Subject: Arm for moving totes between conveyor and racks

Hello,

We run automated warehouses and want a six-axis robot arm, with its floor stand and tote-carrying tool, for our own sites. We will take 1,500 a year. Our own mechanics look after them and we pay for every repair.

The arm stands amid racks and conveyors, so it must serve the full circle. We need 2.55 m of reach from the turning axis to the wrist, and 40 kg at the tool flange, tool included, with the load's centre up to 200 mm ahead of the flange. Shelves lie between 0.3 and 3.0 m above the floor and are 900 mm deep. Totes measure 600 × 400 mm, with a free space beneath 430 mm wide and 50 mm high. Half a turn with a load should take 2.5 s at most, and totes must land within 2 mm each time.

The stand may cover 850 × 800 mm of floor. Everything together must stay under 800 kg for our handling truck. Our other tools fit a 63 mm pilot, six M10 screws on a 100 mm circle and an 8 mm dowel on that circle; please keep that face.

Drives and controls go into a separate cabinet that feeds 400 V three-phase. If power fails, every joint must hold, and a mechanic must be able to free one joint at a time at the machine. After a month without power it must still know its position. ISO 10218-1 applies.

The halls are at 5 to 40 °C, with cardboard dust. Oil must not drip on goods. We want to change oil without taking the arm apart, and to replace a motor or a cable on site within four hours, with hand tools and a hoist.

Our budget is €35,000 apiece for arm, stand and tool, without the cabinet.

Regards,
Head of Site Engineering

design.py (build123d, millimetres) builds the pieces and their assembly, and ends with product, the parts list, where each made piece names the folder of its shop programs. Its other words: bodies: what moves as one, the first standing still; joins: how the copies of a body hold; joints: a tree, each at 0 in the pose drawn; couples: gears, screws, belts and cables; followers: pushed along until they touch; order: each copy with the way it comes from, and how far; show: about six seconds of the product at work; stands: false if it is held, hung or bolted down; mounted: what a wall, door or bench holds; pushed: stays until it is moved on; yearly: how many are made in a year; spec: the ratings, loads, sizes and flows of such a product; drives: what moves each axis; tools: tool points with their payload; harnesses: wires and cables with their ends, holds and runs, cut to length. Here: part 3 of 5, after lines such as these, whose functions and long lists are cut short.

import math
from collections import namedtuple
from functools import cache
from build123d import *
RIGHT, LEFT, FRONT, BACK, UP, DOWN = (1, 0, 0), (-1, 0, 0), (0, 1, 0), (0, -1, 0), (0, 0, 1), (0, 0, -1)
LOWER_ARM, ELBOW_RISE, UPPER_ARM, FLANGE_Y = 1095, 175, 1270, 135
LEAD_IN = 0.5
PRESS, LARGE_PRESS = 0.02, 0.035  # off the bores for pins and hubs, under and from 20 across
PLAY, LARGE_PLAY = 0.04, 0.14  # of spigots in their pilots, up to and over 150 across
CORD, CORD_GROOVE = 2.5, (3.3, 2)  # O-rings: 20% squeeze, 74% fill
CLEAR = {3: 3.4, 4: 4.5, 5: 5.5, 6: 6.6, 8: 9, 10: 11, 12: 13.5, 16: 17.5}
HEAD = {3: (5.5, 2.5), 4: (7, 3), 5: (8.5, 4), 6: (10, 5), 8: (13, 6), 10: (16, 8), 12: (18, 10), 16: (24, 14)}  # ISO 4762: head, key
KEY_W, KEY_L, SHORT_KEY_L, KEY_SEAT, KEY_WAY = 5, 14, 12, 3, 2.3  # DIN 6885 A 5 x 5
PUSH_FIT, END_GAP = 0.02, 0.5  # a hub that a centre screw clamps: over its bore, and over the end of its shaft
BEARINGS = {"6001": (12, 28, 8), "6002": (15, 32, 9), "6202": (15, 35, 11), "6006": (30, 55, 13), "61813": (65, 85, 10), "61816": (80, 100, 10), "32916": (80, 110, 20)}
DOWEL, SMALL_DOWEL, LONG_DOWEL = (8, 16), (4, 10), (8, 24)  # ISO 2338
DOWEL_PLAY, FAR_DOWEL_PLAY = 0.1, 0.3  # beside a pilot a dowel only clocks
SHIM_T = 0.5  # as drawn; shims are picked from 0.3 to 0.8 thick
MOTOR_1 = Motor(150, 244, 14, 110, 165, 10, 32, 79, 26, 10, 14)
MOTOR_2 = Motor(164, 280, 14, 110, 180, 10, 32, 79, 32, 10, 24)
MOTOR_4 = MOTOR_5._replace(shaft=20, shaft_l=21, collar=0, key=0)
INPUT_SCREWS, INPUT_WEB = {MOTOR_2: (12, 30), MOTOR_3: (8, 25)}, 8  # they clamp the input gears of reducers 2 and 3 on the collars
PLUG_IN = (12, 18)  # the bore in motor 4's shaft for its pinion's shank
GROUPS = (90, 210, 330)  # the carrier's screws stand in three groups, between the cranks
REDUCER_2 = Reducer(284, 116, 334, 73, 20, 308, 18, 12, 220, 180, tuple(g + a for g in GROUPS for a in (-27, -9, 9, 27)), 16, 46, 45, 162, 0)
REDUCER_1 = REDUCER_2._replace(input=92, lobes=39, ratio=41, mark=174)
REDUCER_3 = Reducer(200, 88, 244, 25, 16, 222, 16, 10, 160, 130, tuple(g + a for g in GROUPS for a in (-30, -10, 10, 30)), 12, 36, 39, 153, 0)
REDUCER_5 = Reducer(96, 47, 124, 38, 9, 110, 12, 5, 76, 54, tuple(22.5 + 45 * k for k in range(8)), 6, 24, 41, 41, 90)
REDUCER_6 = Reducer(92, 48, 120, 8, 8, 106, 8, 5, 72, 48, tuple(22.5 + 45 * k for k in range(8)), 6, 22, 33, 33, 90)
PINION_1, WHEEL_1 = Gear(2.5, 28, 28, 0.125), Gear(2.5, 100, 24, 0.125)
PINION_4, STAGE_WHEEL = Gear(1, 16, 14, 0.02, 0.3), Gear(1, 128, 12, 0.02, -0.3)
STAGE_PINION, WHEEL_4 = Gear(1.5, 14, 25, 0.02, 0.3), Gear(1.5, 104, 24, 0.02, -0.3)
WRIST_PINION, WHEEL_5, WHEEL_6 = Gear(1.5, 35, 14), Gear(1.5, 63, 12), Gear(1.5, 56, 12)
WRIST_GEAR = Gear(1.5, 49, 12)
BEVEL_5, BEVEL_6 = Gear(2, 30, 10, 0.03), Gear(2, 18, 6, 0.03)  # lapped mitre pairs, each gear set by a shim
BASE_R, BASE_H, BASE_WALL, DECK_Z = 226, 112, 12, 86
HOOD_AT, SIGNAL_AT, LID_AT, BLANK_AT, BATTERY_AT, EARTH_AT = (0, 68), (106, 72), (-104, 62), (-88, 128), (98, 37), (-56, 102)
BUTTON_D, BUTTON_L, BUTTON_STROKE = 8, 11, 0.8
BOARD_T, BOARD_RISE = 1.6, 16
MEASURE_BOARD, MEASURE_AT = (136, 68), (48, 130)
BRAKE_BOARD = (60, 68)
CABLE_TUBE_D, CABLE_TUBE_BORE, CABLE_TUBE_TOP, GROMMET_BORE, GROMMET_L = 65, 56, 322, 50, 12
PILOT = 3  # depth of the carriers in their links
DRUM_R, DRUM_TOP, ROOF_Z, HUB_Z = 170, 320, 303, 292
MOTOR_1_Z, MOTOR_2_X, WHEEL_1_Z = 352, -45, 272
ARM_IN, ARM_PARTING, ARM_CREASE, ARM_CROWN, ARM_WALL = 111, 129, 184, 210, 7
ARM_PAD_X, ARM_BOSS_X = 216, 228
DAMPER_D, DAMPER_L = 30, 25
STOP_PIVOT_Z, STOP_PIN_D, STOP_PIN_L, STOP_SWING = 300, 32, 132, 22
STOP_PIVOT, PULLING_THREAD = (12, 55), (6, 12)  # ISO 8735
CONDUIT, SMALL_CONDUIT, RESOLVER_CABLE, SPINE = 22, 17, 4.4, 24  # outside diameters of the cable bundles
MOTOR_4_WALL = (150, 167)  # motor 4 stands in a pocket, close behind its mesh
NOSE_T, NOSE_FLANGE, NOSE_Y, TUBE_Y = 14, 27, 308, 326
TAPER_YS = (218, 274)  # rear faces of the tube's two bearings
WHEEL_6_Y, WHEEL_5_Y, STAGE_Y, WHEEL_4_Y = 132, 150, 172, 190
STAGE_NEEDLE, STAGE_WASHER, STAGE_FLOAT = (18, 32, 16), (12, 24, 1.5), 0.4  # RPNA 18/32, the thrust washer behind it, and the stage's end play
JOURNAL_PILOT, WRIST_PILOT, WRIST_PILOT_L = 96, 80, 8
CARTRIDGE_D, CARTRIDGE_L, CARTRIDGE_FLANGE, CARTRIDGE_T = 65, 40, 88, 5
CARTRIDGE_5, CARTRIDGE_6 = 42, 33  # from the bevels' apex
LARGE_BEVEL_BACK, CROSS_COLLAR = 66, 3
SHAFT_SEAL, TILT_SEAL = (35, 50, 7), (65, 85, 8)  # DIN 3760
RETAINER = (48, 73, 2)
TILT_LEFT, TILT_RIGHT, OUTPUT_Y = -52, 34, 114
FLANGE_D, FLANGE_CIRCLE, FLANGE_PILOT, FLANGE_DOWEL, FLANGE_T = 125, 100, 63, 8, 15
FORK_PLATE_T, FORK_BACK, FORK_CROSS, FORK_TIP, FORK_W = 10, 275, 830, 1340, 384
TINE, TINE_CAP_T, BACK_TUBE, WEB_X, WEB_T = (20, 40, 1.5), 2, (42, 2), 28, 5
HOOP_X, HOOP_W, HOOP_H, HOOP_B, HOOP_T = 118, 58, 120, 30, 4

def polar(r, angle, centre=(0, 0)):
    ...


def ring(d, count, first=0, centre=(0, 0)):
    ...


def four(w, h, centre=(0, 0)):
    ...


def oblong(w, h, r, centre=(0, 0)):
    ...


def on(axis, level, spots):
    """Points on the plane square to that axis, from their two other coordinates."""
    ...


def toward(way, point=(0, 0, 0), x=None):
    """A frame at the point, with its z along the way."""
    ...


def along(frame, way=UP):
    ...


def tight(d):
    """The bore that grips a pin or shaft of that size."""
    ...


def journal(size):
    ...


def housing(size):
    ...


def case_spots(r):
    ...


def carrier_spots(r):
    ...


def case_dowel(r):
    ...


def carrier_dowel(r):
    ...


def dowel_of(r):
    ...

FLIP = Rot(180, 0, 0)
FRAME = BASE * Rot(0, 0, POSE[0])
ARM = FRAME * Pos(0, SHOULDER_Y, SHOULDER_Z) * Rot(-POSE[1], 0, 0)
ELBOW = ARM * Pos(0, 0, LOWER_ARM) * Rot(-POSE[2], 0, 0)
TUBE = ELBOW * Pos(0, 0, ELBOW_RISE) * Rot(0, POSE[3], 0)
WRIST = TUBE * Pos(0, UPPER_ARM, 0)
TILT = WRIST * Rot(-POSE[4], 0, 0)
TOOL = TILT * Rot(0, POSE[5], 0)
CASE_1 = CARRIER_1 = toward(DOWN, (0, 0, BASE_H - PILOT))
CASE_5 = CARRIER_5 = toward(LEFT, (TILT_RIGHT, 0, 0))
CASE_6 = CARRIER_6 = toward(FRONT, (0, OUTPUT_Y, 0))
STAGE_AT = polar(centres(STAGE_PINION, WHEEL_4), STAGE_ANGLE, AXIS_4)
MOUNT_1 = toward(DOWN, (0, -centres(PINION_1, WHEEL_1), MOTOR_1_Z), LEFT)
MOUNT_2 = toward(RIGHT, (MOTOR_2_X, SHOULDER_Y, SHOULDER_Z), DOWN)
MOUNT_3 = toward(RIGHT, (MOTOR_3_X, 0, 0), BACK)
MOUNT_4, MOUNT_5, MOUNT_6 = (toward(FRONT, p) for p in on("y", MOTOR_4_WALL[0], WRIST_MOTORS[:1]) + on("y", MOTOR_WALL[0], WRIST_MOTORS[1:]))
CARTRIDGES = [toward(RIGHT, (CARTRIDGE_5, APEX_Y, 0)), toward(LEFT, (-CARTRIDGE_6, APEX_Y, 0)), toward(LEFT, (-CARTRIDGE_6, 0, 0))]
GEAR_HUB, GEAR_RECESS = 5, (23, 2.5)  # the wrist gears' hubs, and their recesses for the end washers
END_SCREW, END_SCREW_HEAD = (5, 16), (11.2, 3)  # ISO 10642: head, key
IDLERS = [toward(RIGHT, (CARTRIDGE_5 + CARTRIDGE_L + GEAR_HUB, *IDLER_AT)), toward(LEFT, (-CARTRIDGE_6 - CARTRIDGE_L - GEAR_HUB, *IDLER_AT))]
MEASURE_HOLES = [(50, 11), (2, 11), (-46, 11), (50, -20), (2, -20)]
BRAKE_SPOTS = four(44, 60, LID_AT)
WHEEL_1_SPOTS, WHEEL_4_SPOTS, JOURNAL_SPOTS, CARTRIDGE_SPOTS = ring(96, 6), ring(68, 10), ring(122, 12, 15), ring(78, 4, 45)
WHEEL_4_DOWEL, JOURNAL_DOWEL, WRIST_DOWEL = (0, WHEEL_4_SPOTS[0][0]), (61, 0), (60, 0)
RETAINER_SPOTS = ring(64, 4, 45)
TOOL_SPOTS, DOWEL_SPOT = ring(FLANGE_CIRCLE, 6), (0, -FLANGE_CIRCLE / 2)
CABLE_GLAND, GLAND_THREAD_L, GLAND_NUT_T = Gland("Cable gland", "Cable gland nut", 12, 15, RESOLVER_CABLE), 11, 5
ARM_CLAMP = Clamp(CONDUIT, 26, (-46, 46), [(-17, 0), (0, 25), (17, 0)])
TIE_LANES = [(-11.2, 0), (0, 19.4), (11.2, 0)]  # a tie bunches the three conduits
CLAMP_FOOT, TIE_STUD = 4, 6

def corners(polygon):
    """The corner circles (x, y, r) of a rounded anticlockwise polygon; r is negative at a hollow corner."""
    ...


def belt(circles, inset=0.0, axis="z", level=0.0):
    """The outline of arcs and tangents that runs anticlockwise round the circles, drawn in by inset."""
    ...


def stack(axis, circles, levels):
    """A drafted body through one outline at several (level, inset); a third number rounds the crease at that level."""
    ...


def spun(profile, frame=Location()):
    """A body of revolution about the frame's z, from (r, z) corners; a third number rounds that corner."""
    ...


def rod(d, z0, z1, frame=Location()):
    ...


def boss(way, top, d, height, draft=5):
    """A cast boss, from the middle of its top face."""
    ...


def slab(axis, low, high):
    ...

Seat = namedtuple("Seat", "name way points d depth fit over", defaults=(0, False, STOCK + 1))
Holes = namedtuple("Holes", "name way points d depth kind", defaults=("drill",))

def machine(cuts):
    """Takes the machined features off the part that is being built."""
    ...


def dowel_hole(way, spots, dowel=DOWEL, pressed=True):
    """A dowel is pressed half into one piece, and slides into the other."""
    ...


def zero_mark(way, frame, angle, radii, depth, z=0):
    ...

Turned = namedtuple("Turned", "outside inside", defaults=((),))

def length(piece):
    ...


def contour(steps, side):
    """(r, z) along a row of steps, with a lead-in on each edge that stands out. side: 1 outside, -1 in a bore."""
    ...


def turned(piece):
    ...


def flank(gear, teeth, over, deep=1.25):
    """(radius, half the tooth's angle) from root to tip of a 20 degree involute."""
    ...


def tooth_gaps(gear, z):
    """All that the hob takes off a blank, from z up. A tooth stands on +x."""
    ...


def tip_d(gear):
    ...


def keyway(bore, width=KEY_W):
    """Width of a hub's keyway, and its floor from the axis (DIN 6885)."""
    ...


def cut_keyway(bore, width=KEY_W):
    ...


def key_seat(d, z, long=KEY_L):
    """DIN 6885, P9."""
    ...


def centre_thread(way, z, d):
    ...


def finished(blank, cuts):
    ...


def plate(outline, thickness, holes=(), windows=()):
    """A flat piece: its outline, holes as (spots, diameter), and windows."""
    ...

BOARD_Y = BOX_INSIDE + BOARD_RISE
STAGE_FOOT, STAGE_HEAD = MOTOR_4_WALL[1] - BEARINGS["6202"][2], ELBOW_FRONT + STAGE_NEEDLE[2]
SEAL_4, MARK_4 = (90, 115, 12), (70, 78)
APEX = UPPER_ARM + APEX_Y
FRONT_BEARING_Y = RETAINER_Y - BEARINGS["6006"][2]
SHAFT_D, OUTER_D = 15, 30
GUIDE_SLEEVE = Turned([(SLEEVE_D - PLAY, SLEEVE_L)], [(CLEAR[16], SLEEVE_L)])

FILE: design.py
CABLE_TUBE = Turned([(CABLE_TUBE_D + 0.07, 24), (CABLE_TUBE_D + 2, ROOF_Z - 8 - (BASE_H - PILOT)), (CABLE_TUBE_D, CABLE_TUBE_TOP - ROOF_Z + 8)])
CABLE_TUBE = CABLE_TUBE._replace(inside=[(CABLE_TUBE_BORE, length(CABLE_TUBE))])
STOP_PIN, STOP_PIN_EYE = Turned([(STOP_PIN_D, STOP_PIN_L)]), STOP_PIN_L - 18
STOP_PIN_CUTS = [Holes("pivot hole", FRONT, [(0, STOP_PIN_D / 2, STOP_PIN_EYE)], STOP_PIVOT[0] + 0.2, STOP_PIN_D + 1)]
JOURNAL_Y = WHEEL_4_Y + WHEEL_4.width
JOURNAL = Turned([(journal("32916"), TAPER_YS[1] + 20 - JOURNAL_Y), (SEAL_4[0], NOSE_Y + 2 - TAPER_YS[1] - 20), (146, TUBE_Y - NOSE_Y - 2), (JOURNAL_PILOT - PLAY, 5)])
REAR_BEARING_Y, REAR_SEAL_Y = JOURNAL_Y + 1, JOURNAL_Y + 15 + SHAFT_SEAL[2]  # that bearing floats 1 either way
JOURNAL = JOURNAL._replace(inside=[(housing("6006"), 15), SHAFT_SEAL[1:], (45, length(JOURNAL) - 15 - SHAFT_SEAL[2])])
JOURNAL_SEAT = NOSE_Y + 2 - JOURNAL_Y
JOURNAL_CUTS = [Holes("wheel threads", DOWN, on("z", 0, WHEEL_4_SPOTS), 6, 14, "tap"),
                Holes("tube screw holes", UP, on("z", TUBE_Y - JOURNAL_Y, JOURNAL_SPOTS), CLEAR[8], 17),
                Seat("counterbores", DOWN, on("z", JOURNAL_SEAT, JOURNAL_SPOTS), 15, 8, over=1),
                dowel_hole(DOWN, on("z", 0, [WHEEL_4_DOWEL]), SMALL_DOWEL),
                dowel_hole(UP, on("z", TUBE_Y - JOURNAL_Y, [JOURNAL_DOWEL]), pressed=False),
                zero_mark(DOWN, Location(), 90, MARK_4, 4, JOURNAL_SEAT)]
HUB_L = 16
SMALL_BEVEL_BACK = CARTRIDGE_6 - CROSS_COLLAR
NEEDLE, NEEDLE_SEAL = (18, 24, 12), (18, 24, 3)  # HK 1812, and the seal behind it that keeps the oil out of the shaft
NEEDLE_SEAT = (NEEDLE[1] - PRESS, 1 + NEEDLE[2] + NEEDLE_SEAL[2])
STEADY_BUSH = (17.2, 19.9, 10)  # in a groove halfway along: without it the inner shaft would whirl near its top speed
THRUST_WASHER, END_PLAY = (18.2, 28, 2), 0.1  # picked to thickness: the front one sets the small bevel, the rear one the inner shaft's end play
OUTER_Y, OUTER_END, INNER_Y = WHEEL_5_Y, APEX - SMALL_BEVEL_BACK - THRUST_WASHER[2], WHEEL_6_Y
OUTER_TUBE = (20, 36)  # honed, H8
# Hubs and keys grip the outer shaft beyond the needle bearings' seats, where its wall is whole.
OUTER_NECK, SEAL_LAND = (OUTER_D - 0.2, NEEDLE_SEAT[1]), (SHAFT_SEAL[0], 12)
OUTER_SHAFT = Turned([OUTER_NECK, (journal("6006"), REAR_BEARING_Y + BEARINGS["6006"][2] - OUTER_Y - OUTER_NECK[1]), SEAL_LAND,
                      (OUTER_TUBE[1], FRONT_BEARING_Y - REAR_BEARING_Y - BEARINGS["6006"][2] - 2 * SEAL_LAND[1]), SEAL_LAND, (journal("6006"), OUTER_END - OUTER_NECK[1] - FRONT_BEARING_Y), OUTER_NECK])
OUTER_SHAFT = OUTER_SHAFT._replace(inside=[NEEDLE_SEAT, (OUTER_TUBE[0], length(OUTER_SHAFT) - 2 * NEEDLE_SEAT[1]), NEEDLE_SEAT])
SPACER_Y = OUTER_Y + OUTER_NECK[1] + HUB_L + 2
SHAFT_SPACER = Turned([(36, REAR_BEARING_Y - SPACER_Y)], [(OUTER_D + 0.2, REAR_BEARING_Y - SPACER_Y)])
OUTER_KEYS = [(OUTER_D, SPACER_Y - HUB_L / 2 - OUTER_Y), (OUTER_D, APEX - LARGE_BEVEL_BACK + HUB_L / 2 - OUTER_Y)]
INNER_HUB = OUTER_Y - END_PLAY - THRUST_WASHER[2] - INNER_Y
INNER_HALF = (NEEDLE[0], (length(OUTER_SHAFT) + END_PLAY - STEADY_BUSH[2]) / 2 + THRUST_WASHER[2])
INNER_SHAFT = Turned([(SHAFT_D, INNER_HUB), INNER_HALF, STEADY_BUSH[::2], INNER_HALF, (SHAFT_D, HUB_L)])
INNER_KEYS = [(SHAFT_D, HUB_L / 2), (SHAFT_D, length(INNER_SHAFT) - HUB_L / 2)]
GEAR_FACE = CARTRIDGE_L + GEAR_HUB + WRIST_GEAR.width

GEAR_SEAT = GEAR_HUB + WRIST_GEAR.width - GEAR_RECESS[1] - END_GAP
# The wrist gears are pushed on by hand. An end screw clamps gear, inner rings and spacer against the collar, so no force passes through the balls.
CROSS_SHAFT = Turned([(journal("6002"), HUB_L), (20, CROSS_COLLAR), (journal("6002"), CARTRIDGE_L + GEAR_SEAT)])
CROSS_KEYS = [(SHAFT_D, HUB_L / 2), (SHAFT_D, length(CROSS_SHAFT) - GEAR_SEAT / 2, SHORT_KEY_L)]
CROSS_END = centre_thread(UP, length(CROSS_SHAFT), END_SCREW[0])
BEARING_SPAN = CARTRIDGE_L - 2 * BEARINGS["6002"][2]
BEARING_SPACER = Turned([(20, BEARING_SPAN)], [(SHAFT_D + 0.2, BEARING_SPAN)])
END_WASHER = Turned([(22, 4)])
END_WASHER_BORE = [(CLEAR[END_SCREW[0]] / 2, 0), (CLEAR[END_SCREW[0]] / 2, length(END_WASHER) - (END_SCREW_HEAD[0] - CLEAR[END_SCREW[0]]) / 2), (END_SCREW_HEAD[0] / 2, length(END_WASHER))]
CARTRIDGE = Turned([(journal("61813"), CARTRIDGE_L - CARTRIDGE_T), (CARTRIDGE_FLANGE, CARTRIDGE_T)], [(housing("6002"), 9), (28, CARTRIDGE_L - 18.2), (housing("6002"), 9.2)])
CARTRIDGE_CUTS = [Holes("screw holes", UP, on("z", CARTRIDGE_L, CARTRIDGE_SPOTS), CLEAR[4], CARTRIDGE_T + 1)]
IDLER_PIN = Turned([(journal("6001"), 21), (16, 3)])
FLANGE_HUB = FLANGE_Y - FLANGE_T - OUTPUT_Y + 2
TOOL_FLANGE = Turned([(84, FLANGE_HUB), (FLANGE_D, FLANGE_T)], [(REDUCER_6.out, 2), (25, FLANGE_HUB + FLANGE_T - 8), (FLANGE_PILOT, 6)])
TOOL_FLANGE_CUTS = [Holes("tool threads", UP, on("z", length(TOOL_FLANGE), TOOL_SPOTS), 10, FLANGE_T + 3, "tap"),
                    Holes("dowel hole", UP, on("z", length(TOOL_FLANGE), [DOWEL_SPOT]), FLANGE_DOWEL, 8, "ream"),
                    Holes("carrier screw holes", UP, on("z", length(TOOL_FLANGE) - 6, carrier_spots(REDUCER_6)), CLEAR[6], 16),
                    Seat("counterbores", UP, on("z", length(TOOL_FLANGE) - 6, carrier_spots(REDUCER_6)), 11, 7, over=1),
                    dowel_hole(DOWN, on("z", 2, [carrier_dowel(REDUCER_6)]), SMALL_DOWEL),
                    zero_mark(DOWN, Location(), REDUCER_6.mark, (41, 47), 4)]


def make_guide_sleeve():
    return finished(turned(GUIDE_SLEEVE), [])


def make_cable_tube():
    return finished(turned(CABLE_TUBE), [])


def make_stop_pin():
    """It swings aside at the base's knob, so that axis 1 reaches 180 degrees either way. In a runaway it bends to take the energy; its pivot is then drawn, and it is renewed."""
    return finished(turned(STOP_PIN), STOP_PIN_CUTS)


def make_tube_journal():
    return finished(turned(JOURNAL), JOURNAL_CUTS)


def make_outer_shaft():
    return finished(turned(OUTER_SHAFT), [key_seat(*key) for key in OUTER_KEYS])


def make_shaft_spacer():
    return finished(turned(SHAFT_SPACER), [])


def make_inner_shaft():
    return finished(turned(INNER_SHAFT), [key_seat(*key) for key in INNER_KEYS])


def make_cross_shaft():
    return finished(turned(CROSS_SHAFT), [*(key_seat(*key) for key in CROSS_KEYS), CROSS_END])


def make_bearing_spacer():
    return finished(turned(BEARING_SPACER), [])


def make_end_washer():
    return finished(spun(contour(END_WASHER.outside, 1) + END_WASHER_BORE[::-1]), [])


def make_bearing_retainer():
    return plate(Wire.make_circle(RETAINER[1] / 2), RETAINER[2], [([(0, 0)], RETAINER[0]), (RETAINER_SPOTS, CLEAR[4])])


def make_cartridge_shim():
    return plate(Wire.make_circle(CARTRIDGE_FLANGE / 2), SHIM_T, [([(0, 0)], CARTRIDGE_D + 0.5), (CARTRIDGE_SPOTS, CLEAR[4])])


def make_bearing_cartridge():
    return finished(turned(CARTRIDGE), CARTRIDGE_CUTS)


def make_idler_pin():
    return finished(turned(IDLER_PIN), [])


def make_tool_flange():
    return finished(turned(TOOL_FLANGE), TOOL_FLANGE_CUTS)


# ================================================================ gears
Spur = namedtuple("Spur", "gear blank teeth_z key cuts", defaults=(0, 0, ()))


def hubbed(gear, bore, hub_d, total, key=KEY_W):
    return Spur(gear, Turned([(tip_d(gear), gear.width), (hub_d, total - gear.width)], [(tight(bore), total)]), 0, key)


STAGE_D, STAGE_HUB = 16, STAGE_Y + STAGE_WHEEL.width - MOTOR_4_WALL[1]
STAGE_KEY = (STAGE_D, BEARINGS["6202"][2] + STAGE_HUB / 2)
WHEEL_1_BORE, WHEEL_4_BORE = BEARINGS["61816"][0] + PLAY, BEARINGS["32916"][0] + 0.005
WHEEL_4_RIM = TAPER_YS[0] - JOURNAL_Y - SHIM_T
SPURS = {
    "axis_1_pinion": hubbed(PINION_1, MOTOR_1.shaft, 52, 56, MOTOR_1.key),
    "axis_1_wheel": Spur(WHEEL_1, Turned([(tip_d(WHEEL_1), WHEEL_1.width)], [(WHEEL_1_BORE, 10), (210, WHEEL_1.width - 10)]), cuts=[Holes("screw holes", DOWN, on("z", 0, WHEEL_1_SPOTS), CLEAR[6], 11)]),
    "axis_4_pinion": Spur(PINION_4, Turned([(PLUG_IN[0] + PRESS, PLUG_IN[1]), (tip_d(PINION_4), PINION_4.width)]), PLUG_IN[1]),
    "stage_wheel": hubbed(STAGE_WHEEL, STAGE_D, 27, STAGE_HUB),
    "stage_pinion": Spur(STAGE_PINION, Turned([(journal("6202"), BEARINGS["6202"][2]), (STAGE_D, STAGE_HUB), (STAGE_NEEDLE[0], WHEEL_4_Y - 1 - STAGE_Y - STAGE_WHEEL.width),
                                               (tip_d(STAGE_PINION), STAGE_PINION.width), (STAGE_NEEDLE[0], STAGE_HEAD - STAGE_FLOAT - JOURNAL_Y)]), WHEEL_4_Y - 1 - STAGE_FOOT, cuts=[key_seat(*STAGE_KEY)]),
    "axis_4_wheel": Spur(WHEEL_4, Turned([(tip_d(WHEEL_4), WHEEL_4.width), (90, WHEEL_4_RIM)], [(49, WHEEL_4.width), (WHEEL_4_BORE, WHEEL_4_RIM)]),
                         cuts=[Holes("screw holes", DOWN, on("z", 0, WHEEL_4_SPOTS), CLEAR[6], WHEEL_4.width + 1), Seat("counterbores", DOWN, on("z", 0, WHEEL_4_SPOTS), 11, 6, over=1),
                               dowel_hole(UP, on("z", WHEEL_4.width, [WHEEL_4_DOWEL]), SMALL_DOWEL, False)]),
    "wrist_motor_pinion": hubbed(WRIST_PINION, SHAFT_D, 28, 32),
    "outer_shaft_wheel": hubbed(WHEEL_5, OUTER_D, 44, SPACER_Y - OUTER_Y),
    "inner_shaft_wheel": hubbed(WHEEL_6, SHAFT_D, 32, INNER_HUB),
    "wrist_gear": Spur(WRIST_GEAR, Turned([(tip_d(WRIST_GEAR), WRIST_GEAR.width), (25, GEAR_HUB)], [GEAR_RECESS, (SHAFT_D + PUSH_FIT, GEAR_SEAT + END_GAP)]), key=KEY_W),
    "idler_gear": Spur(WRIST_GEAR, Turned([(tip_d(WRIST_GEAR), WRIST_GEAR.width)], [(housing("6001"), 8), (24, WRIST_GEAR.width - 8)])),
}


def spur(name):
    gear, blank, teeth_z, key, cuts = SPURS[name]
    with BuildPart() as wheel:
        add(turned(blank))
        machine(cuts)
        if key:
            cut_keyway(blank.inside[-1][0], key)
        add(tooth_gaps(gear, teeth_z), mode=Mode.SUBTRACT)
    return wheel.part


def make_axis_1_pinion():
    return spur("axis_1_pinion")


def make_axis_1_wheel():
    return spur("axis_1_wheel")


def make_axis_4_pinion():
    return spur("axis_4_pinion")


def make_stage_wheel():
    return spur("stage_wheel")


def make_stage_pinion():
    return spur("stage_pinion")


def make_axis_4_wheel():
    return spur("axis_4_wheel")


def make_wrist_motor_pinion():
    return spur("wrist_motor_pinion")


def make_outer_shaft_wheel():
    return spur("outer_shaft_wheel")


def make_inner_shaft_wheel():
    return spur("inner_shaft_wheel")


def make_wrist_gear():
    return spur("wrist_gear")


def make_idler_gear():
    return spur("idler_gear")


# Straight mitre gears, bought in lapped pairs, as they need a bevel generator. The apex is the origin, the hub lies toward +z, and a tooth stands on +x.
def on_cone(gear, height, share=1.0):
    """(r, z) at that height over the pitch cone, at a share of the way from apex to heel."""
    pitch = gear.module * gear.teeth / 2
    return share * (pitch + height / math.sqrt(2)), share * (pitch - height / math.sqrt(2))


def toe_share(gear):
    return 1 - gear.width / (gear.module * gear.teeth / math.sqrt(2))


def mitre_root(gear):
    r, z = on_cone(gear, -1.3 * gear.module)
    return Vector(r, 0, z)


def mitre_flank(gear):
    """Points of one flank at the heel, from the round root to past the tip, of a gap that lies on +x."""
    teeth = gear.teeth * math.sqrt(2)
    spots = [polar(r, 180 / teeth - half) for r, half in flank(gear, teeth, 0.3, 1)]
    return [Vector(on_cone(gear, u - gear.module * teeth / 2)[0], v, on_cone(gear, u - gear.module * teeth / 2)[1]) for u, v in spots]


def mitre_gaps(gear):
    def section(share):
        one = [p * share for p in mitre_flank(gear)]
        other = [Vector(p.X, -p.Y, p.Z) for p in one]
        return Wire([Edge.make_spline(one), Edge.make_line(one[-1], other[-1]), Edge.make_spline(other[::-1]), Edge.make_three_point_arc(other[0], mitre_root(gear) * share, one[0])])

    gap = Solid.make_loft([section(0.5), section(1.3)], True)
    return [gap.rotate(Axis.Z, (k + 0.5) * 360 / gear.teeth) for k in range(gear.teeth)]


def make_bevel(gear, bore, hub_d, back):
    """back: the hub's rear face, from the apex."""
    toe, heel, foot = on_cone(gear, gear.module, toe_share(gear)), on_cone(gear, gear.module), on_cone(gear, -3 * gear.module)
    inside = [(r, toe[1] + z) for r, z in contour([(tight(bore), back - toe[1])], -1)]
    with BuildPart() as bevel:
        add(spun([toe, heel, foot, (hub_d / 2, foot[1]), (hub_d / 2, back), *inside[::-1]]))
        cut_keyway(bore)
        add(mitre_gaps(gear), mode=Mode.SUBTRACT)
    return bevel.part


BEVELS = {"Large bevel": (BEVEL_5, OUTER_D, 44, LARGE_BEVEL_BACK), "Large cross bevel": (BEVEL_5, SHAFT_D, 27, CARTRIDGE_5 - CROSS_COLLAR), "Small bevel": (BEVEL_6, SHAFT_D, 26, SMALL_BEVEL_BACK)}


# ================================================================ fork
FORK_PLATE = Turned([(FLANGE_PILOT - PLAY, 5), (FLANGE_D, FORK_PLATE_T)], [(40, FORK_PLATE_T + 5)])
FORK_PLATE_CUTS = [Holes("screw holes", DOWN, on("z", 5, TOOL_SPOTS), CLEAR[10], FORK_PLATE_T + 1), Seat("dowel hole", DOWN, on("z", 5, [DOWEL_SPOT]), FLANGE_DOWEL + 0.2, 8.5, over=1)]
TINE_START = FORK_BACK - BACK_TUBE[0] / 2 - 2
FORK_INSIDE = FORK_W - 2 * TINE[0]


def make_fork_plate():
    return finished(turned(FORK_PLATE), FORK_PLATE_CUTS)


def make_fork_web():
    """From the plate to the back tube."""
    reach, half = FORK_BACK - FLANGE_Y - FORK_PLATE_T, BACK_TUBE[0] / 2 + 7
    outline = Wire([Edge.make_three_point_arc((0, -half), (half, 0), (0, half)), *Wire.make_polygon([(0, half), (-reach, half), (-reach, -half), (0, -half)], close=False).edges()])
    return plate(outline, WEB_T, [([(0, 0)], BACK_TUBE[0] + 0.3)])


def box_tube(long):
    with BuildPart() as tube:
        with BuildSketch():
            RectangleRounded(TINE[0], TINE[1], 2 * TINE[2])
            RectangleRounded(TINE[0] - 2 * TINE[2], TINE[1] - 2 * TINE[2], TINE[2], mode=Mode.SUBTRACT)
        extrude(amount=long)
    return tube.part


def make_tine():
    return box_tube(FORK_TIP - TINE_START)


def make_tine_cap():
    """Closes a tine's rear end."""
    return plate(belt(oblong(*TINE[:2], 2 * TINE[2])), TINE_CAP_T)


def make_cross_bar():
    return box_tube(FORK_INSIDE)


def make_back_tube():
    return sleeve(BACK_TUBE[0] - 2 * BACK_TUBE[1], BACK_TUBE[0], FORK_INSIDE)


def make_fork_hoop():
    with BuildPart() as hoop:
        with BuildSketch(Plane.XZ):
            RectangleRounded(HOOP_W, 2 * HOOP_H, 2 * HOOP_T)
            RectangleRounded(HOOP_W - 2 * HOOP_T, 2 * (HOOP_H - HOOP_T), HOOP_T, mode=Mode.SUBTRACT)
        extrude(amount=HOOP_B / 2, both=True)
        split(bisect_by=Plane.XY)
    return hoop.part


# ================================================================ boards
MEASURE_PLACE = toward(FRONT, on("y", BOARD_Y, [MEASURE_AT])[0], LEFT)
BRAKE_PLACE = toward(BACK, on("y", BOARD_Y + BOARD_T, [LID_AT])[0])
BRAKE_HOLES = [(x - LID_AT[0], z - LID_AT[1]) for x, z in BRAKE_SPOTS]
HOST_NETS, BRAKE_SUPPLY_NETS = ["+24V", "GND", "RS485_A", "RS485_B", "GND"], ["+24V_RELEASE", "GND", "+24V_BUTTONS"]
BRAKE_AMPS = (0.9, 1, 0.75, 0.4, 0.4, 0.4)


def resolver_nets(n):
    return ["EXC_A" if n <= 3 else "EXC_B", "GND", f"SIN{n}", "VMID", f"COS{n}", "VMID", "GND"]


def make_measurement_board():
    return plate(Wire.make_polygon(four(*MEASURE_BOARD)), BOARD_T, [(MEASURE_HOLES, 4.3)])


def make_brake_release_board():
    return plate(Wire.make_polygon(four(*BRAKE_BOARD)), BOARD_T, [(BRAKE_HOLES, 3.2)])


# ================================================================ bought parts
def sleeve(bore, d, long):
    with BuildPart() as piece:
        with BuildSketch():
            Circle(d / 2)
            Circle(bore / 2, mode=Mode.SUBTRACT)
        extrude(amount=long)
    return piece.part


@cache
def make_screw(d, long):
    head, key = HEAD[d]
    with BuildPart() as screw:
        add(spun([(0, -long), (d / 2, -long), (d / 2, 0), (head / 2, 0), (head / 2, 0.9 * d), (head / 2 - 0.1 * d, d), (0, d)]))
        with BuildSketch(Plane.XY.offset(d)):
            RegularPolygon(key / 2, 6, major_radius=False)
        extrude(amount=-0.55 * d, mode=Mode.SUBTRACT)
    return screw.part


def make_end_screw():
    (d, long), (head, key) = END_SCREW, END_SCREW_HEAD
    with BuildPart() as screw:
        add(spun([(0, -long), (d / 2, -long), (d / 2, (d - head) / 2), (head / 2, 0), (0, 0)]))
        with BuildSketch():
            RegularPolygon(key / 2, 6, major_radius=False)
        extrude(amount=-0.4 * d, mode=Mode.SUBTRACT)
    return screw.part


def make_bearing(name):
    """Inner ring with its raceway, and outer ring with the balls or rollers as one band."""
    bore, d, width = BEARINGS[name]
    inner, outer = bore + 0.32 * (d - bore), bore + 0.7 * (d - bore)
    ribs, cage = [(inner, width / 2 - 1.5)], [(outer, 1), (inner + 0.1, width / 2 - 2.47)]
    pair = Turned([*ribs, (inner - 1.2, 3), *ribs], [(bore, width)]), Turned([(d, width)], [*cage, (inner - 1.1, 2.94), *cage[::-1]])
    return [finished(turned(piece), []) for piece in pair]


SHIMS = {"Bearing shim": (80, 100), "Large bevel shim": (OUTER_D, 42), "Small bevel shim": (SHAFT_D, 21)}  # DIN 988


def make_shim(name):
    return sleeve(SHIMS[name][0] + 0.15, SHIMS[name][1], SHIM_T)


def make_dowel(d, long):
    return finished(turned(Turned([(d, long)])), [])


def make_stop_pivot():
    """The thread in its outer end takes a slide hammer."""
    return finished(make_dowel(*STOP_PIVOT), [Holes("pulling thread", UP, [(0, 0, STOP_PIVOT[1])], *PULLING_THREAD, "tap")])


def make_steady_bush():
    """It is slit, and springs into its groove."""
    with BuildPart() as bush:
        add(sleeve(*STEADY_BUSH))
        Box(STEADY_BUSH[1], 1, 4 * STEADY_BUSH[2], align=(Align.MIN, Align.CENTER, Align.CENTER), mode=Mode.SUBTRACT)
    return bush.part


def make_key(long):
    with BuildPart() as key:
        with BuildSketch(Plane.YZ.offset(-KEY_SEAT)):
            SlotOverall(long, KEY_W, 90)
        extrude(amount=KEY_W)
    return key.part


def make_lip_seal(bore, d, width):
    r = bore / 2
    return finished(spun([(r + 1, 0), (d / 2, 0), (d / 2, width), (d / 2 - 2, width), (d / 2 - 2, 2), (r + 3, 2), (r + 3, width - 2), (r, width - 2), (r, width - 4)]), [])


def make_grommet():
    """Lines an end of the cable tube with a round lip. The harness's strands lie loose in it, and fill a quarter of its bore."""
    bore, seat, rim = GROMMET_BORE / 2, CABLE_TUBE_BORE / 2 + 0.04, CABLE_TUBE_D / 2 - 1
    return finished(spun([(bore, -GROMMET_L, 1.5), (seat - LEAD_IN, -GROMMET_L), (seat, LEAD_IN - GROMMET_L), (seat, 0), (rim, 0), (rim, 5, 1), (bore, 5, 5)]), [])


def make_o_ring(bore):
    """In its groove under a face at z = 0."""
    with BuildPart() as seal:
        with Locations((0, 0, -CORD_GROOVE[1] / 2)):
            Torus((bore + CORD) / 2, CORD / 2)
    return seal.part


def cut_groove(bore, face=Location()):
    wide, deep = CORD_GROOVE
    add(spun([(bore / 2, -deep), (bore / 2 + wide, -deep), (bore / 2 + wide, 0), (bore / 2, 0)], face), mode=Mode.SUBTRACT)


def make_damper():
    return finished(spun([(0, -12), (4, -12), (4, 0), (DAMPER_D / 2, 0), (DAMPER_D / 2 - 1, DAMPER_L, 3), (0, DAMPER_L)]), [])


def hex_fitting(thread, thread_l, flats, high, bore=0, dome=0):
    """Plugs, glands and nuts: a hexagon, with or without a threaded end."""
    with BuildPart() as fitting:
        with BuildSketch():
            RegularPolygon(flats / 2, 6, major_radius=False)
        extrude(amount=high)
        if thread:
            add(rod(thread, -thread_l, 0))
        if dome:
            add(boss(UP, (0, 0, high + dome), flats - 4, dome))
        if bore:
            Hole(bore / 2)
    return fitting.part


def make_gland(gland):
    return hex_fitting(gland.thread, GLAND_THREAD_L, gland.flats, 8, gland.bore, 12)


def lane_height(clamp):
    return CLAMP_FOOT + clamp.bore / 2


def make_clamp(clamp):
    lanes = [(y, lane_height(clamp) + rise) for y, rise in clamp.lanes]
    with BuildPart() as piece:
        with BuildSketch(Plane.YZ):
            with Locations(*lanes):
                RectangleRounded(clamp.bore + 8, clamp.bore + 8, clamp.bore / 2)
            for y in clamp.ears:
                with Locations((y / 2, CLAMP_FOOT)):
                    Rectangle(abs(y) + 12, 2 * CLAMP_FOOT)
            with Locations(*lanes):
                Circle(clamp.bore / 2, mode=Mode.SUBTRACT)
        extrude(amount=clamp.width / 2, both=True)
        with Locations(*((0, y) for y in clamp.ears)):
            Hole(CLEAR[5] / 2)
    return piece.part


def make_cable_tie():
    """Round the three conduits, with a stud that is pushed into the arm."""
    with BuildPart() as tie:
        with BuildSketch(Plane.YZ.shift_origin((0, 0, lane_height(ARM_CLAMP)))):
            add(Face(belt([(*spot, CONDUIT / 2 + 1.5) for spot in TIE_LANES[::-1]])))
            with Locations(*TIE_LANES):
                Circle(CONDUIT / 2, mode=Mode.SUBTRACT)
        extrude(amount=3, both=True)
        add([rod(10, ARM_CROWN - ARM_PAD_X, CLAMP_FOOT - 1), rod(TIE_STUD + 0.08, ARM_CROWN - ARM_PAD_X - ARM_WALL, 0)])
    return tie.part


def motor_sockets(m):
    """Frames at the mouths of the power and the resolver socket; motor 2 has a third, for its brake."""
    if m.side < 100:
        return [toward(DOWN, (x, 0, -m.length - 10), FRONT) for x in (-14, 14)]
    if m is MOTOR_2:  # the first stands on a terminal box under the motor
        return [toward(BACK, (m.side / 2 + 26, -10, 72 - m.length)), *(toward(BACK, (x, -m.side / 2 - 14, 32 - m.length)) for x in (-13, 13))]
    return [toward(RIGHT, (m.side / 2 + 14, y, 30 - m.length)) for y in (-13, 13)]


ROUND_SOCKETS = {MOTOR_1: (23, 12), MOTOR_2: (40, 12, 12)}
# Power plugs: diameter, pitch of the coupling nut, length of the barrel, and its height over the socket if it is angled
RoundPlug = namedtuple("RoundPlug", "d pitch long rise")
ROUND_PLUGS, COUPLING_L, ADAPTER = {MOTOR_1: RoundPlug(28, 1, 30, 28), MOTOR_2: RoundPlug(46, 1.5, 76, 0)}, 7, (22, 24)


def plug_tail(m):
    """Where the conduit ends in the plug's adapter."""
    p = ROUND_PLUGS[m]
    return toward(FRONT if p.rise else UP, (0, 0, p.rise)) * Pos(0, 0, p.long)


def make_motor_plug(m):
    """Coupling nut, barrel, and the adapter that locks and seals on the conduit."""
    p, tail = ROUND_PLUGS[m], plug_tail(m)
    with BuildPart() as body:
        add(turned(Turned([(p.d, 3 * COUPLING_L), *([(p.d - 2, p.rise)] if p.rise else [])])).moved(Pos(0, 0, -COUPLING_L)))
        add(turned(Turned([(p.d - 4, p.long), ADAPTER])).moved(tail * Pos(0, 0, -p.long)))
        add([rod(ROUND_SOCKETS[m][0], -COUPLING_L, 0), rod(SMALL_CONDUIT, 0, ADAPTER[1], tail)], mode=Mode.SUBTRACT)
    return body.part


def make_motor_case(m):
    """Flange, stator frame with fluted corners, and the rear cap over brake and resolver."""
    half, flat, waist, cap = m.side / 2, 0.28 * m.side, m.circle / math.sqrt(8) - HEAD[m.screw][0] / 2 - 1.5, 0.23 * m.length
    fluted = corners([(*polar(math.hypot(x, y), math.degrees(math.atan2(y, x)) + turn), r) for turn in range(0, 360, 90)
                      for x, y, r in ((half, flat, 4), (half - 0.08 * m.side, waist, 3), (waist, waist, 0.05 * m.side), (waist, half - 0.08 * m.side, 3), (flat, half, 4))])
    with BuildPart() as case:
        add(stack("z", oblong(m.side, m.side, 0.1 * m.side), [(-m.flange, 0), (0, 0)]))
        add(stack("z", fluted, [(-m.length, 2), (2 - m.length, 0), (cap - m.length - 0.6, 0), (cap - m.length, 0.8), (cap - m.length + 0.6, 0), (-m.flange, 0)]))
        add(rod(spigot(m.pilot), 0, 4))
        cut_groove(spigot(m.pilot))
        if m is MOTOR_2:
            add(stack("x", oblong(40, 90, 6, (19, 54 - m.length)), [(half - 4, 0), (half + 50, 0, 3)]))
            add(boss(BACK, (0, -half - 6, 32 - m.length), 58, 8))
            add([stack("y", oblong(7, m.length - cap - 40, 3, (x, (cap - m.length) / 2 - 14)), [(-half - 2, 0.4, 1), (1 - half, 0)]) for x in (-26, 26)])
        elif m.side > 100:
            add(boss(RIGHT, (half + 6, 0, 30 - m.length), 52, 8))
        if m in ROUND_SOCKETS:  # the cap's step and screw heads, and a ledge over the flange
            add(slab("x", -m.side, -flat) & slab("z", -m.length - 1, 18 - m.length), mode=Mode.SUBTRACT)
            heads = [*on("z", 18 - m.length, [(18 - half, y) for y in (-28, 28)]), *on("z", -m.length, [*four(2 * flat - 20, m.side - 22), *((half - 12, y) for y in (-28, 28))])]
            add([make_screw(5, 4).moved(toward(DOWN, p)) for p in heads])
            add(stack("y", oblong(46, 8, 3, (10, -m.flange - 8)), [(-half - 5, 0), (1 - half, 0)]))
        for socket, d in zip(motor_sockets(m), ROUND_SOCKETS.get(m, (0, 0))):
            add(rod(d, -10, 0, socket) if d else stack("z", oblong(18, 13, 1), [(-10, 0), (0, 0)]).moved(socket))
        add(turned(rotor_steps(m, 0.5)).moved(Pos(0, 0, 7.5 - m.length)), mode=Mode.SUBTRACT)
        add([rod(CLEAR[m.screw], -m.flange, 0, Pos(spot)) for spot in ring(m.circle, 4, 45)], mode=Mode.SUBTRACT)
    return case.part


def rotor_steps(m, gap=0.0):
    """Resolver, brake disc, magnet drum and shaft; with a gap, the room that they turn in."""
    neck, drum = m.shaft + gap / 5, 0.42 * m.length
    front = m.length - 8 - 60 - drum + m.shaft_l
    return Turned([(0.3 * m.side + 2 * gap, 16 + 2 * gap), (neck, 16 - 2 * gap), (0.6 * m.side + 2 * gap, 6 + 2 * gap), (neck, 22 - 2 * gap), (0.52 * m.side + 2 * gap, drum + 2 * gap), (neck, front)])


def make_motor_rotor(m):
    with BuildPart() as rotor:
        add(turned(rotor_steps(m)).moved(Pos(0, 0, 8 - m.length)))
        if m is MOTOR_4:
            add(rod(PLUG_IN[0], m.shaft_l - PLUG_IN[1] - 1, m.shaft_l), mode=Mode.SUBTRACT)
        else:
            add(rod(m.shaft + 8, 5, m.collar))
            with BuildSketch(Plane.YZ):
                with Locations((0, 0.72 * m.shaft_l)):
                    SlotOverall(0.46 * m.shaft_l, m.key, 90)
            extrude(amount=keyway(m.shaft, m.key)[1] - 0.3)
        if m in INPUT_SCREWS:
            machine([centre_thread(UP, m.shaft_l, INPUT_SCREWS[m][0])])
    return rotor.part


def spigot(d):
    return d - (LARGE_PLAY if d > 150 else PLAY)


def hollow(r):
    return 0.88 * r.body


def disc_levels(r):
    """z of the rear and of the front face of the pair of discs, and of the carrier's rear."""
    return -round(0.64 * r.length), -round(0.32 * r.length), -round(0.84 * r.length) if r.body > 150 else -r.length


def reducer_posts(r):
    """(spots, diameter) of the posts that join the carrier's two plates through the discs."""
    return ([polar(0.28 * r.body, g) for g in GROUPS], 0.2 * r.body) if r.body > 150 else (carrier_spots(r), 11)


def crank_spots(r):
    return [polar(0.26 * r.body, g + 60) for g in GROUPS] if r.body > 150 else []


def reducer_bore(r):
    return CABLE_TUBE_D + 5 if r is REDUCER_1 else r.input + 0.1


def case_seat(r):
    """The flange's face that lies on the link."""
    return Pos(0, 0, -r.flange_at) if r is REDUCER_5 else Pos(0, 0, -r.flange_at - r.flange_t) * FLIP


DRAIN_1 = Rot(0, 0, 177.5) * toward(RIGHT, (REDUCER_1.body / 2 - 1, 0, disc_levels(REDUCER_1)[1] - 5))  # between two pins, at the foot of the oil
OPEN_CARRIERS = {REDUCER_1: 80, REDUCER_5: 65}  # oil reaches their faces: the bore of the O-ring there


def make_reducer_case(r):
    """The pin ring with its flange."""
    low, high, _ = disc_levels(r)
    rim, front, rear = -6 if r.body > 150 else -3, -r.flange_at, -r.flange_at - r.flange_t
    with BuildPart() as case:
        add(rod(spigot(r.body), -r.length, rim))
        add(rod(r.flange, rear, front))
        cut_groove(spigot(r.body), case_seat(r))
        Hole(hollow(r) / 2)
        add([rod(0.03 * r.body, low, high, Pos(spot)) for spot in ring(hollow(r), r.lobes + 1, 2)])
        add([rod(CLEAR[r.screw], rear, front, Pos(spot)) for spot in case_spots(r)], mode=Mode.SUBTRACT)
        add(rod(dowel_of(r)[0] + (FAR_DOWEL_PLAY if r.body > 250 else DOWEL_PLAY), rear, front, Pos(case_dowel(r))), mode=Mode.SUBTRACT)
        machine([zero_mark(UP, Location(), r.mark, (r.body / 2, r.body), 6, rim)])
        if r is REDUCER_1:
            add([rod(22, 0, 2, DRAIN_1), rod(12, -14, 0, DRAIN_1), rod(9, -18, 0, DRAIN_1)], mode=Mode.SUBTRACT)
    return case.part

def make_reducer_carrier(r):
    low, high, rear = disc_levels(r)
    spots, d = reducer_posts(r)
    with BuildPart() as carrier:
        add([rod(spigot(r.out), -PILOT - 1, 0), rod(r.out - PLAY, high, -PILOT - 1), rod(r.out - PLAY, rear, low), *(rod(d, low, high, Pos(spot)) for spot in spots)])
        add([rod(reducer_bore(r), rear, 0 if r is REDUCER_1 else high + 4), *(rod(0.12 * r.body, rear, high + 12, Pos(spot)) for spot in crank_spots(r))], mode=Mode.SUBTRACT)
        add(rod(dowel_of(r)[0] + DOWEL_PLAY, -dowel_of(r)[1] / 2 - 1, 0, Pos(carrier_dowel(r))), mode=Mode.SUBTRACT)
        if r in OPEN_CARRIERS:
            cut_groove(OPEN_CARRIERS[r])
        if r is REDUCER_5:  # screwed on through its posts
            add([rod(wide, rear, z, Pos(spot)) for spot in carrier_spots(r) for wide, z in ((CLEAR[6], 0), (10.6, rear + 6))], mode=Mode.SUBTRACT)
        else:
            add([rod(r.out_screw, -carrier_thread(r), 0, Pos(spot)) for spot in carrier_spots(r)], mode=Mode.SUBTRACT)
    return carrier.part


def carrier_thread(r):
    return 2 * r.out_screw - 2


def make_reducer_disc(r):
    """A lobed disc, drawn on the axis and just clear of the pins."""
    low, high, _ = disc_levels(r)
    crest, step = hollow(r) / 2 - 0.015 * r.body - 0.3, 360 / r.lobes
    outline = Wire([Edge.make_three_point_arc(*(polar(crest - 0.012 * r.body * abs(t), (k + t / 2) * step) for t in (-1, 0, 1))) for k in range(r.lobes)])
    spots, d = reducer_posts(r)
    cranks = [(crank_spots(r), 0.12 * r.body)] if crank_spots(r) else []
    return plate(outline, (high - low) / 2 - 0.5, [(spots, d + 3), ([(0, 0)], reducer_bore(r) + 4), *cranks])


def make_reducer_crank(r):
    _, high, rear = disc_levels(r)
    return finished(turned(Turned([(0.52 * r.body - r.input - 1, rear + r.length - 2), (0.12 * r.body, high + 13 - rear)])).moved(Pos(0, 0, 1 - r.length)), [])


def make_main_bearing(r):
    return sleeve(r.out + 0.06, hollow(r), round(0.2 * r.length))


CENTRE_GEAR_Z = BASE_H - PILOT - WHEEL_1_Z
INPUT_5_GEAR = TILT_RIGHT - CARTRIDGE_5 - GEAR_FACE
INPUT_5_END, INPUT_6_END = INPUT_5_GEAR + GEAR_RECESS[1] + END_GAP, SMALL_BEVEL_BACK - HUB_L - OUTPUT_Y
INPUT_6_D = tight(SHAFT_D) - PUSH_FIT  # reducer 6 is ordered with its input ground to this size, for the small bevel to slide on
INPUT_KEYS = [(SHAFT_D, INPUT_5_END + GEAR_SEAT / 2, SHORT_KEY_L), (INPUT_6_D, INPUT_6_END + HUB_L / 2)]


def make_centre_gear():
    """Reducer 1's hollow input, with the flange for the wheel."""
    (low, _, rear), neck = disc_levels(REDUCER_1), HUB_Z + 10 - WHEEL_1_Z
    with BuildPart() as gear:
        add(turned(Turned([(journal("61816"), neck), (112, 12), (REDUCER_1.input, rear - 0.1 - CENTRE_GEAR_Z - 12)])).moved(Pos(0, 0, CENTRE_GEAR_Z - neck)))
        add([rod(reducer_bore(REDUCER_1) - 0.1, rear - 1, low + 1), rod(reducer_bore(REDUCER_1) + 3.9, low + 0.1, low + 8)])
        add(rod(CABLE_TUBE_D + 3, CENTRE_GEAR_Z - neck, 0), mode=Mode.SUBTRACT)
        add([rod(6, CENTRE_GEAR_Z, CENTRE_GEAR_Z + 11, Pos(spot)) for spot in WHEEL_1_SPOTS], mode=Mode.SUBTRACT)
    return gear.part


def make_input_gear(r, m, flange_z):
    """The input of reducers 2 and 3, keyed to the motor's shaft, with a web for the centre screw."""
    floor = flange_z + m.shaft_l + END_GAP
    with BuildPart() as gear:
        add(rod(r.input, -r.length, floor + INPUT_WEB))
        add([rod(m.shaft + PUSH_FIT, -r.length, floor), rod(CLEAR[INPUT_SCREWS[m][0]], floor, 0)], mode=Mode.SUBTRACT)
        cut_keyway(m.shaft, m.key)
    return gear.part


def make_input_shaft(r, end, shoulder, key):
    """The eccentric shaft of a wrist reducer."""
    low, high, _ = disc_levels(r)
    shaft = Turned([(key[0], shoulder - end), (r.input, low + 0.1 - shoulder), (r.input + 4, high - low - 0.2), (r.input, 4)])
    return finished(turned(shaft).moved(Pos(0, 0, end)), [key_seat(*key), centre_thread(DOWN, end, END_SCREW[0])])


SOCKET_H, HOOD_L, HOOD_H, HOOD_THREAD, SIGNAL_H = 26, 68, 112, 32, 62


def make_power_socket():
    """Heavy-duty bulkhead housing, size 10B, with its insert."""
    with BuildPart() as socket:
        add(plate(belt(oblong(93, 43, 4)), 4, [(four(83, 32), CLEAR[4])]))
        add(stack("z", oblong(73, 43, 4), [(0, 0), (SOCKET_H, 0)]))
        add(stack("z", oblong(64, 32, 6), [(-10, 0), (0, 0)]))
        for side in (-1, 1):  # the two latches
            add([stack("x", [(side * 24, 12, 5), (side * 30, 30, 5)], [(x - 3, 0), (x + 3, 0)]) for x in (-27, 27)])
            add(rod(7, -27, 27, toward(RIGHT, (0, side * 30, 30))))
    return socket.part


def make_power_plug():
    with BuildPart() as hood:
        add(stack("z", oblong(78, 46, 5), [(0, 0), (HOOD_L - 2, 1, 2.5), (HOOD_L, 4)]))
        add(rod(HOOD_THREAD, HOOD_L - 12, HOOD_L), mode=Mode.SUBTRACT)
    return hood.part


def make_signal_socket():
    with BuildPart() as socket:
        add(plate(belt(oblong(36, 36, 4)), 3, [(four(27, 27), CLEAR[4])]))
        add(rod(23, -10, 14))
    return socket.part


def make_signal_plug():
    return finished(spun([(0, 0), (14, 0), (14, 18), (12, 19), (12, 42), (6, SIGNAL_H), (0, SIGNAL_H)]), [])


def make_button_body():
    rim, guide = BUTTON_D / 2 + 1.75, -3 - BUTTON_STROKE
    return finished(spun([(0, -BUTTON_L), (BUTTON_D / 2, -BUTTON_L), (BUTTON_D / 2, 0), (rim, 0), (rim - 0.75, 1.5), (2.8, 1.5), (2.8, -2), (3.2, -2), (3.2, guide), (0, guide)]), [])


def make_button_cap():
    return finished(spun([(0, -3), (3.15, -3), (3.15, -2), (2.75, -2), (2.75, 2.5, 0.5), (0, 2.5)]), [])


def make_battery():
    with BuildPart() as pack:
        add(plate(belt(oblong(80, 14, 4)), 2, [([(-34, 0), (34, 0)], CLEAR[4])]))
        add(stack("z", oblong(56, 28, 10), [(0, 0), (102, 0)]))
    return pack.part


# ================================================================ the gear trains, each shaft turned into mesh
def mesh(a, gear_a, b, gear_b):
    """Turns shaft b until its gear meshes with the one on shaft a. Gives b, and its turns for one turn of a."""
    angles = [math.degrees(math.atan2(p.Y, p.X)) for p in ((a.inverse() * b).position, (b.inverse() * a).position)]
    sense = math.copysign(1, Vector(along(a * Rot(0, 0, angles[0]), FRONT)).dot(Vector(along(b * Rot(0, 0, angles[1]), FRONT))))
    return b * Rot(0, 0, angles[1] + (180 - sense * angles[0] * gear_a.teeth) / gear_b.teeth), sense * gear_a.teeth / gear_b.teeth


# A shaft: its frame, the link that carries it, the joint or shaft that it follows, the ratio, and the two copies that mesh.
Shaft = namedtuple("Shaft", "frame link follows ratio between")
AXES = {"axis 1": FRAME, "axis 2": ARM * toward(LEFT), "axis 3": ELBOW * toward(LEFT), "axis 4": TUBE * toward(FRONT), "axis 5": TILT * toward(LEFT), "axis 6": TOOL * toward(FRONT)}
SHAFTS = {"reducer 1 input": Shaft(FRAME * CASE_1, "frame", "axis 1", REDUCER_1.ratio, ("Reducer 1 centre gear-1", "Reducer 1 carrier-1")),
          "motor 2": Shaft(FRAME * MOUNT_2, "frame", "axis 2", -REDUCER_2.ratio, ("Reducer 2 input gear-1", "Reducer 2 carrier-1")),
          "motor 3": Shaft(ELBOW * MOUNT_3, "elbow", "axis 3", REDUCER_3.ratio, ("Reducer 3 input gear-1", "Reducer 3 carrier-1")),
          "reducer 5 input": Shaft(WRIST * CASE_5, "tube", "axis 5", -REDUCER_5.ratio, ("Reducer 5 input shaft-1", "Reducer 5 carrier-1")),
          "reducer 6 input": Shaft(TILT * CASE_6, "tilt", "axis 6", -REDUCER_6.ratio, ("Reducer 6 input shaft-1", "Reducer 6 carrier-1"))}
for name, frame, link, gear, copy, mate, mate_gear, mate_copy in (
        ("motor 1", FRAME * MOUNT_1, "frame", PINION_1, "Axis 1 pinion-1", "reducer 1 input", WHEEL_1, "Axis 1 wheel-1"),
        ("stage", ELBOW * toward(FRONT, on("y", STAGE_FOOT, [STAGE_AT])[0]), "elbow", STAGE_PINION, "Stage pinion-1", "axis 4", WHEEL_4, "Axis 4 wheel-1"),
        ("motor 4", ELBOW * MOUNT_4, "elbow", PINION_4, "Axis 4 pinion-1", "stage", STAGE_WHEEL, "Stage wheel-1"),
        ("idler 5", WRIST * IDLERS[0], "tube", WRIST_GEAR, "Idler gear-1", "reducer 5 input", WRIST_GEAR, "Wrist gear-4"),
        ("cross shaft 5", WRIST * CARTRIDGES[0], "tube", WRIST_GEAR, "Wrist gear-1", "idler 5", WRIST_GEAR, "Idler gear-1"),
        ("outer shaft", TUBE * toward(FRONT, (0, OUTER_Y, 0)), "tube", BEVEL_5, "Large bevel-1", "cross shaft 5", BEVEL_5, "Large cross bevel-1"),
        ("motor 5", ELBOW * MOUNT_5, "elbow", WRIST_PINION, "Wrist motor pinion-1", "outer shaft", WHEEL_5, "Outer shaft wheel-1"),
        ("tilt shaft", WRIST * CARTRIDGES[2], "tube", BEVEL_6, "Small bevel-4", "reducer 6 input", BEVEL_6, "Small bevel-2"),
        ("idler 6", WRIST * IDLERS[1], "tube", WRIST_GEAR, "Idler gear-2", "tilt shaft", WRIST_GEAR, "Wrist gear-3"),
        ("cross shaft 6", WRIST * CARTRIDGES[1], "tube", WRIST_GEAR, "Wrist gear-2", "idler 6", WRIST_GEAR, "Idler gear-2"),
        ("inner shaft", TUBE * toward(FRONT, (0, INNER_Y, 0)), "tube", BEVEL_6, "Small bevel-1", "cross shaft 6", BEVEL_6, "Small bevel-3"),
        ("motor 6", ELBOW * MOUNT_6, "elbow", WRIST_PINION, "Wrist motor pinion-2", "inner shaft", WHEEL_6, "Inner shaft wheel-1")):
    frame, ratio = mesh(AXES[mate] if mate in AXES else SHAFTS[mate].frame, mate_gear, frame, gear)
    SHAFTS[name] = Shaft(frame, link, mate, ratio, (copy, mate_copy))


def shaft(name, z=0):
    return SHAFTS[name].frame * Pos(0, 0, z)


OUTER_ENDS = [shaft("outer shaft"), shaft("outer shaft", length(OUTER_SHAFT)) * FLIP]
CROSS_SHAFTS = ("cross shaft 5", "cross shaft 6", "tilt shaft")
CROSS_BEVELS = ("Large cross bevel-1", "Small bevel-3", "Small bevel-4")
CROSS_START = -CROSS_COLLAR - HUB_L
# Keys: body, shaft's copy, diameter, place along the shaft.
KEYS = [("stage", "Stage pinion-1", *STAGE_KEY),
        *(("outer shaft", "Outer shaft-1", *key) for key in OUTER_KEYS), *(("inner shaft", "Inner shaft-1", *key) for key in INNER_KEYS),
        *((name, f"Cross shaft-{k}", SHAFT_D, CROSS_START + CROSS_KEYS[0][1]) for k, name in enumerate(CROSS_SHAFTS, 1)), ("reducer 6 input", "Reducer 6 input shaft-1", *INPUT_KEYS[1])]
SHORT_KEYS = [*((name, f"Cross shaft-{k}", SHAFT_D, CROSS_START + CROSS_KEYS[1][1]) for k, name in enumerate(CROSS_SHAFTS, 1)), ("reducer 5 input", "Reducer 5 input shaft-1", *INPUT_KEYS[0][:2])]
KEY_ROWS = {"Key": KEYS, "Short key": SHORT_KEYS}
# End washers: body, and the face that each lies on. The last clamps its bevel and shim on the shoulder of reducer 6's input, so that no press bears on that reducer.
END_SEATS = {**{name: shaft(name, GEAR_FACE - GEAR_RECESS[1]) for name in CROSS_SHAFTS}, "reducer 5 input": shaft("reducer 5 input", INPUT_5_END - END_GAP) * FLIP,
             "reducer 6 input": shaft("reducer 6 input", on_cone(BEVEL_6, BEVEL_6.module, toe_share(BEVEL_6))[1] - OUTPUT_Y) * FLIP}
# Bearings: place, then body and copy of the inner ring's seat and of the outer ring's.
ROLLING = {"6001": [(shaft(f"idler {n + 4}"), "tube", f"Idler pin-{n}", f"idler {n + 4}", f"Idler gear-{n}") for n in (1, 2)],
           "6002": [(shaft(name, z), name, f"Cross shaft-{k}", "tube", f"Bearing cartridge-{k}") for k, name in enumerate(CROSS_SHAFTS, 1) for z in (0, CARTRIDGE_L - 9)],
           "6202": [(shaft("stage"), "stage", "Stage pinion-1", "elbow", "Elbow housing-1")],
           "6006": [(shaft("outer shaft", y - OUTER_Y), "outer shaft", "Outer shaft-1", "tube", seat) for y, seat in ((REAR_BEARING_Y, "Tube journal-1"), (FRONT_BEARING_Y, "Arm tube-1"))],
           "61813": [(TILT * toward(RIGHT, (TILT_LEFT + TILT_SEAL[2], 0, 0)), "tube", "Bearing cartridge-3", "tilt", "Tilt housing-1")],
           "61816": [(FRAME * Pos(0, 0, HUB_Z), "reducer 1 input", "Reducer 1 centre gear-1", "frame", "Frame-1")],
           "32916": [(AXES["axis 4"] * Pos(0, 0, y), "tube", "Tube journal-1", "elbow", "Gear cover-1") for y in TAPER_YS]}

# ================================================================ screws, all ISO 4762
# Class 12.9, set with thread lock, which also seals the threads that go through a wall. The foot screws are class 8.8, oiled.
# Those that carry the arm go about 2 d into the aluminium castings, and are tightened there as class 8.8.
Screws = namedtuple("Screws", "body d long way places")


def screwed(body, d, long, frame, way, spots):
    return Screws(body, d, long, along(frame, way), [frame * toward(way, p) for p in spots])


def case_screws(body, r, frame, long):
    return screwed(body, r.screw, long, frame, UP, on("z", -r.flange_at, case_spots(r)))
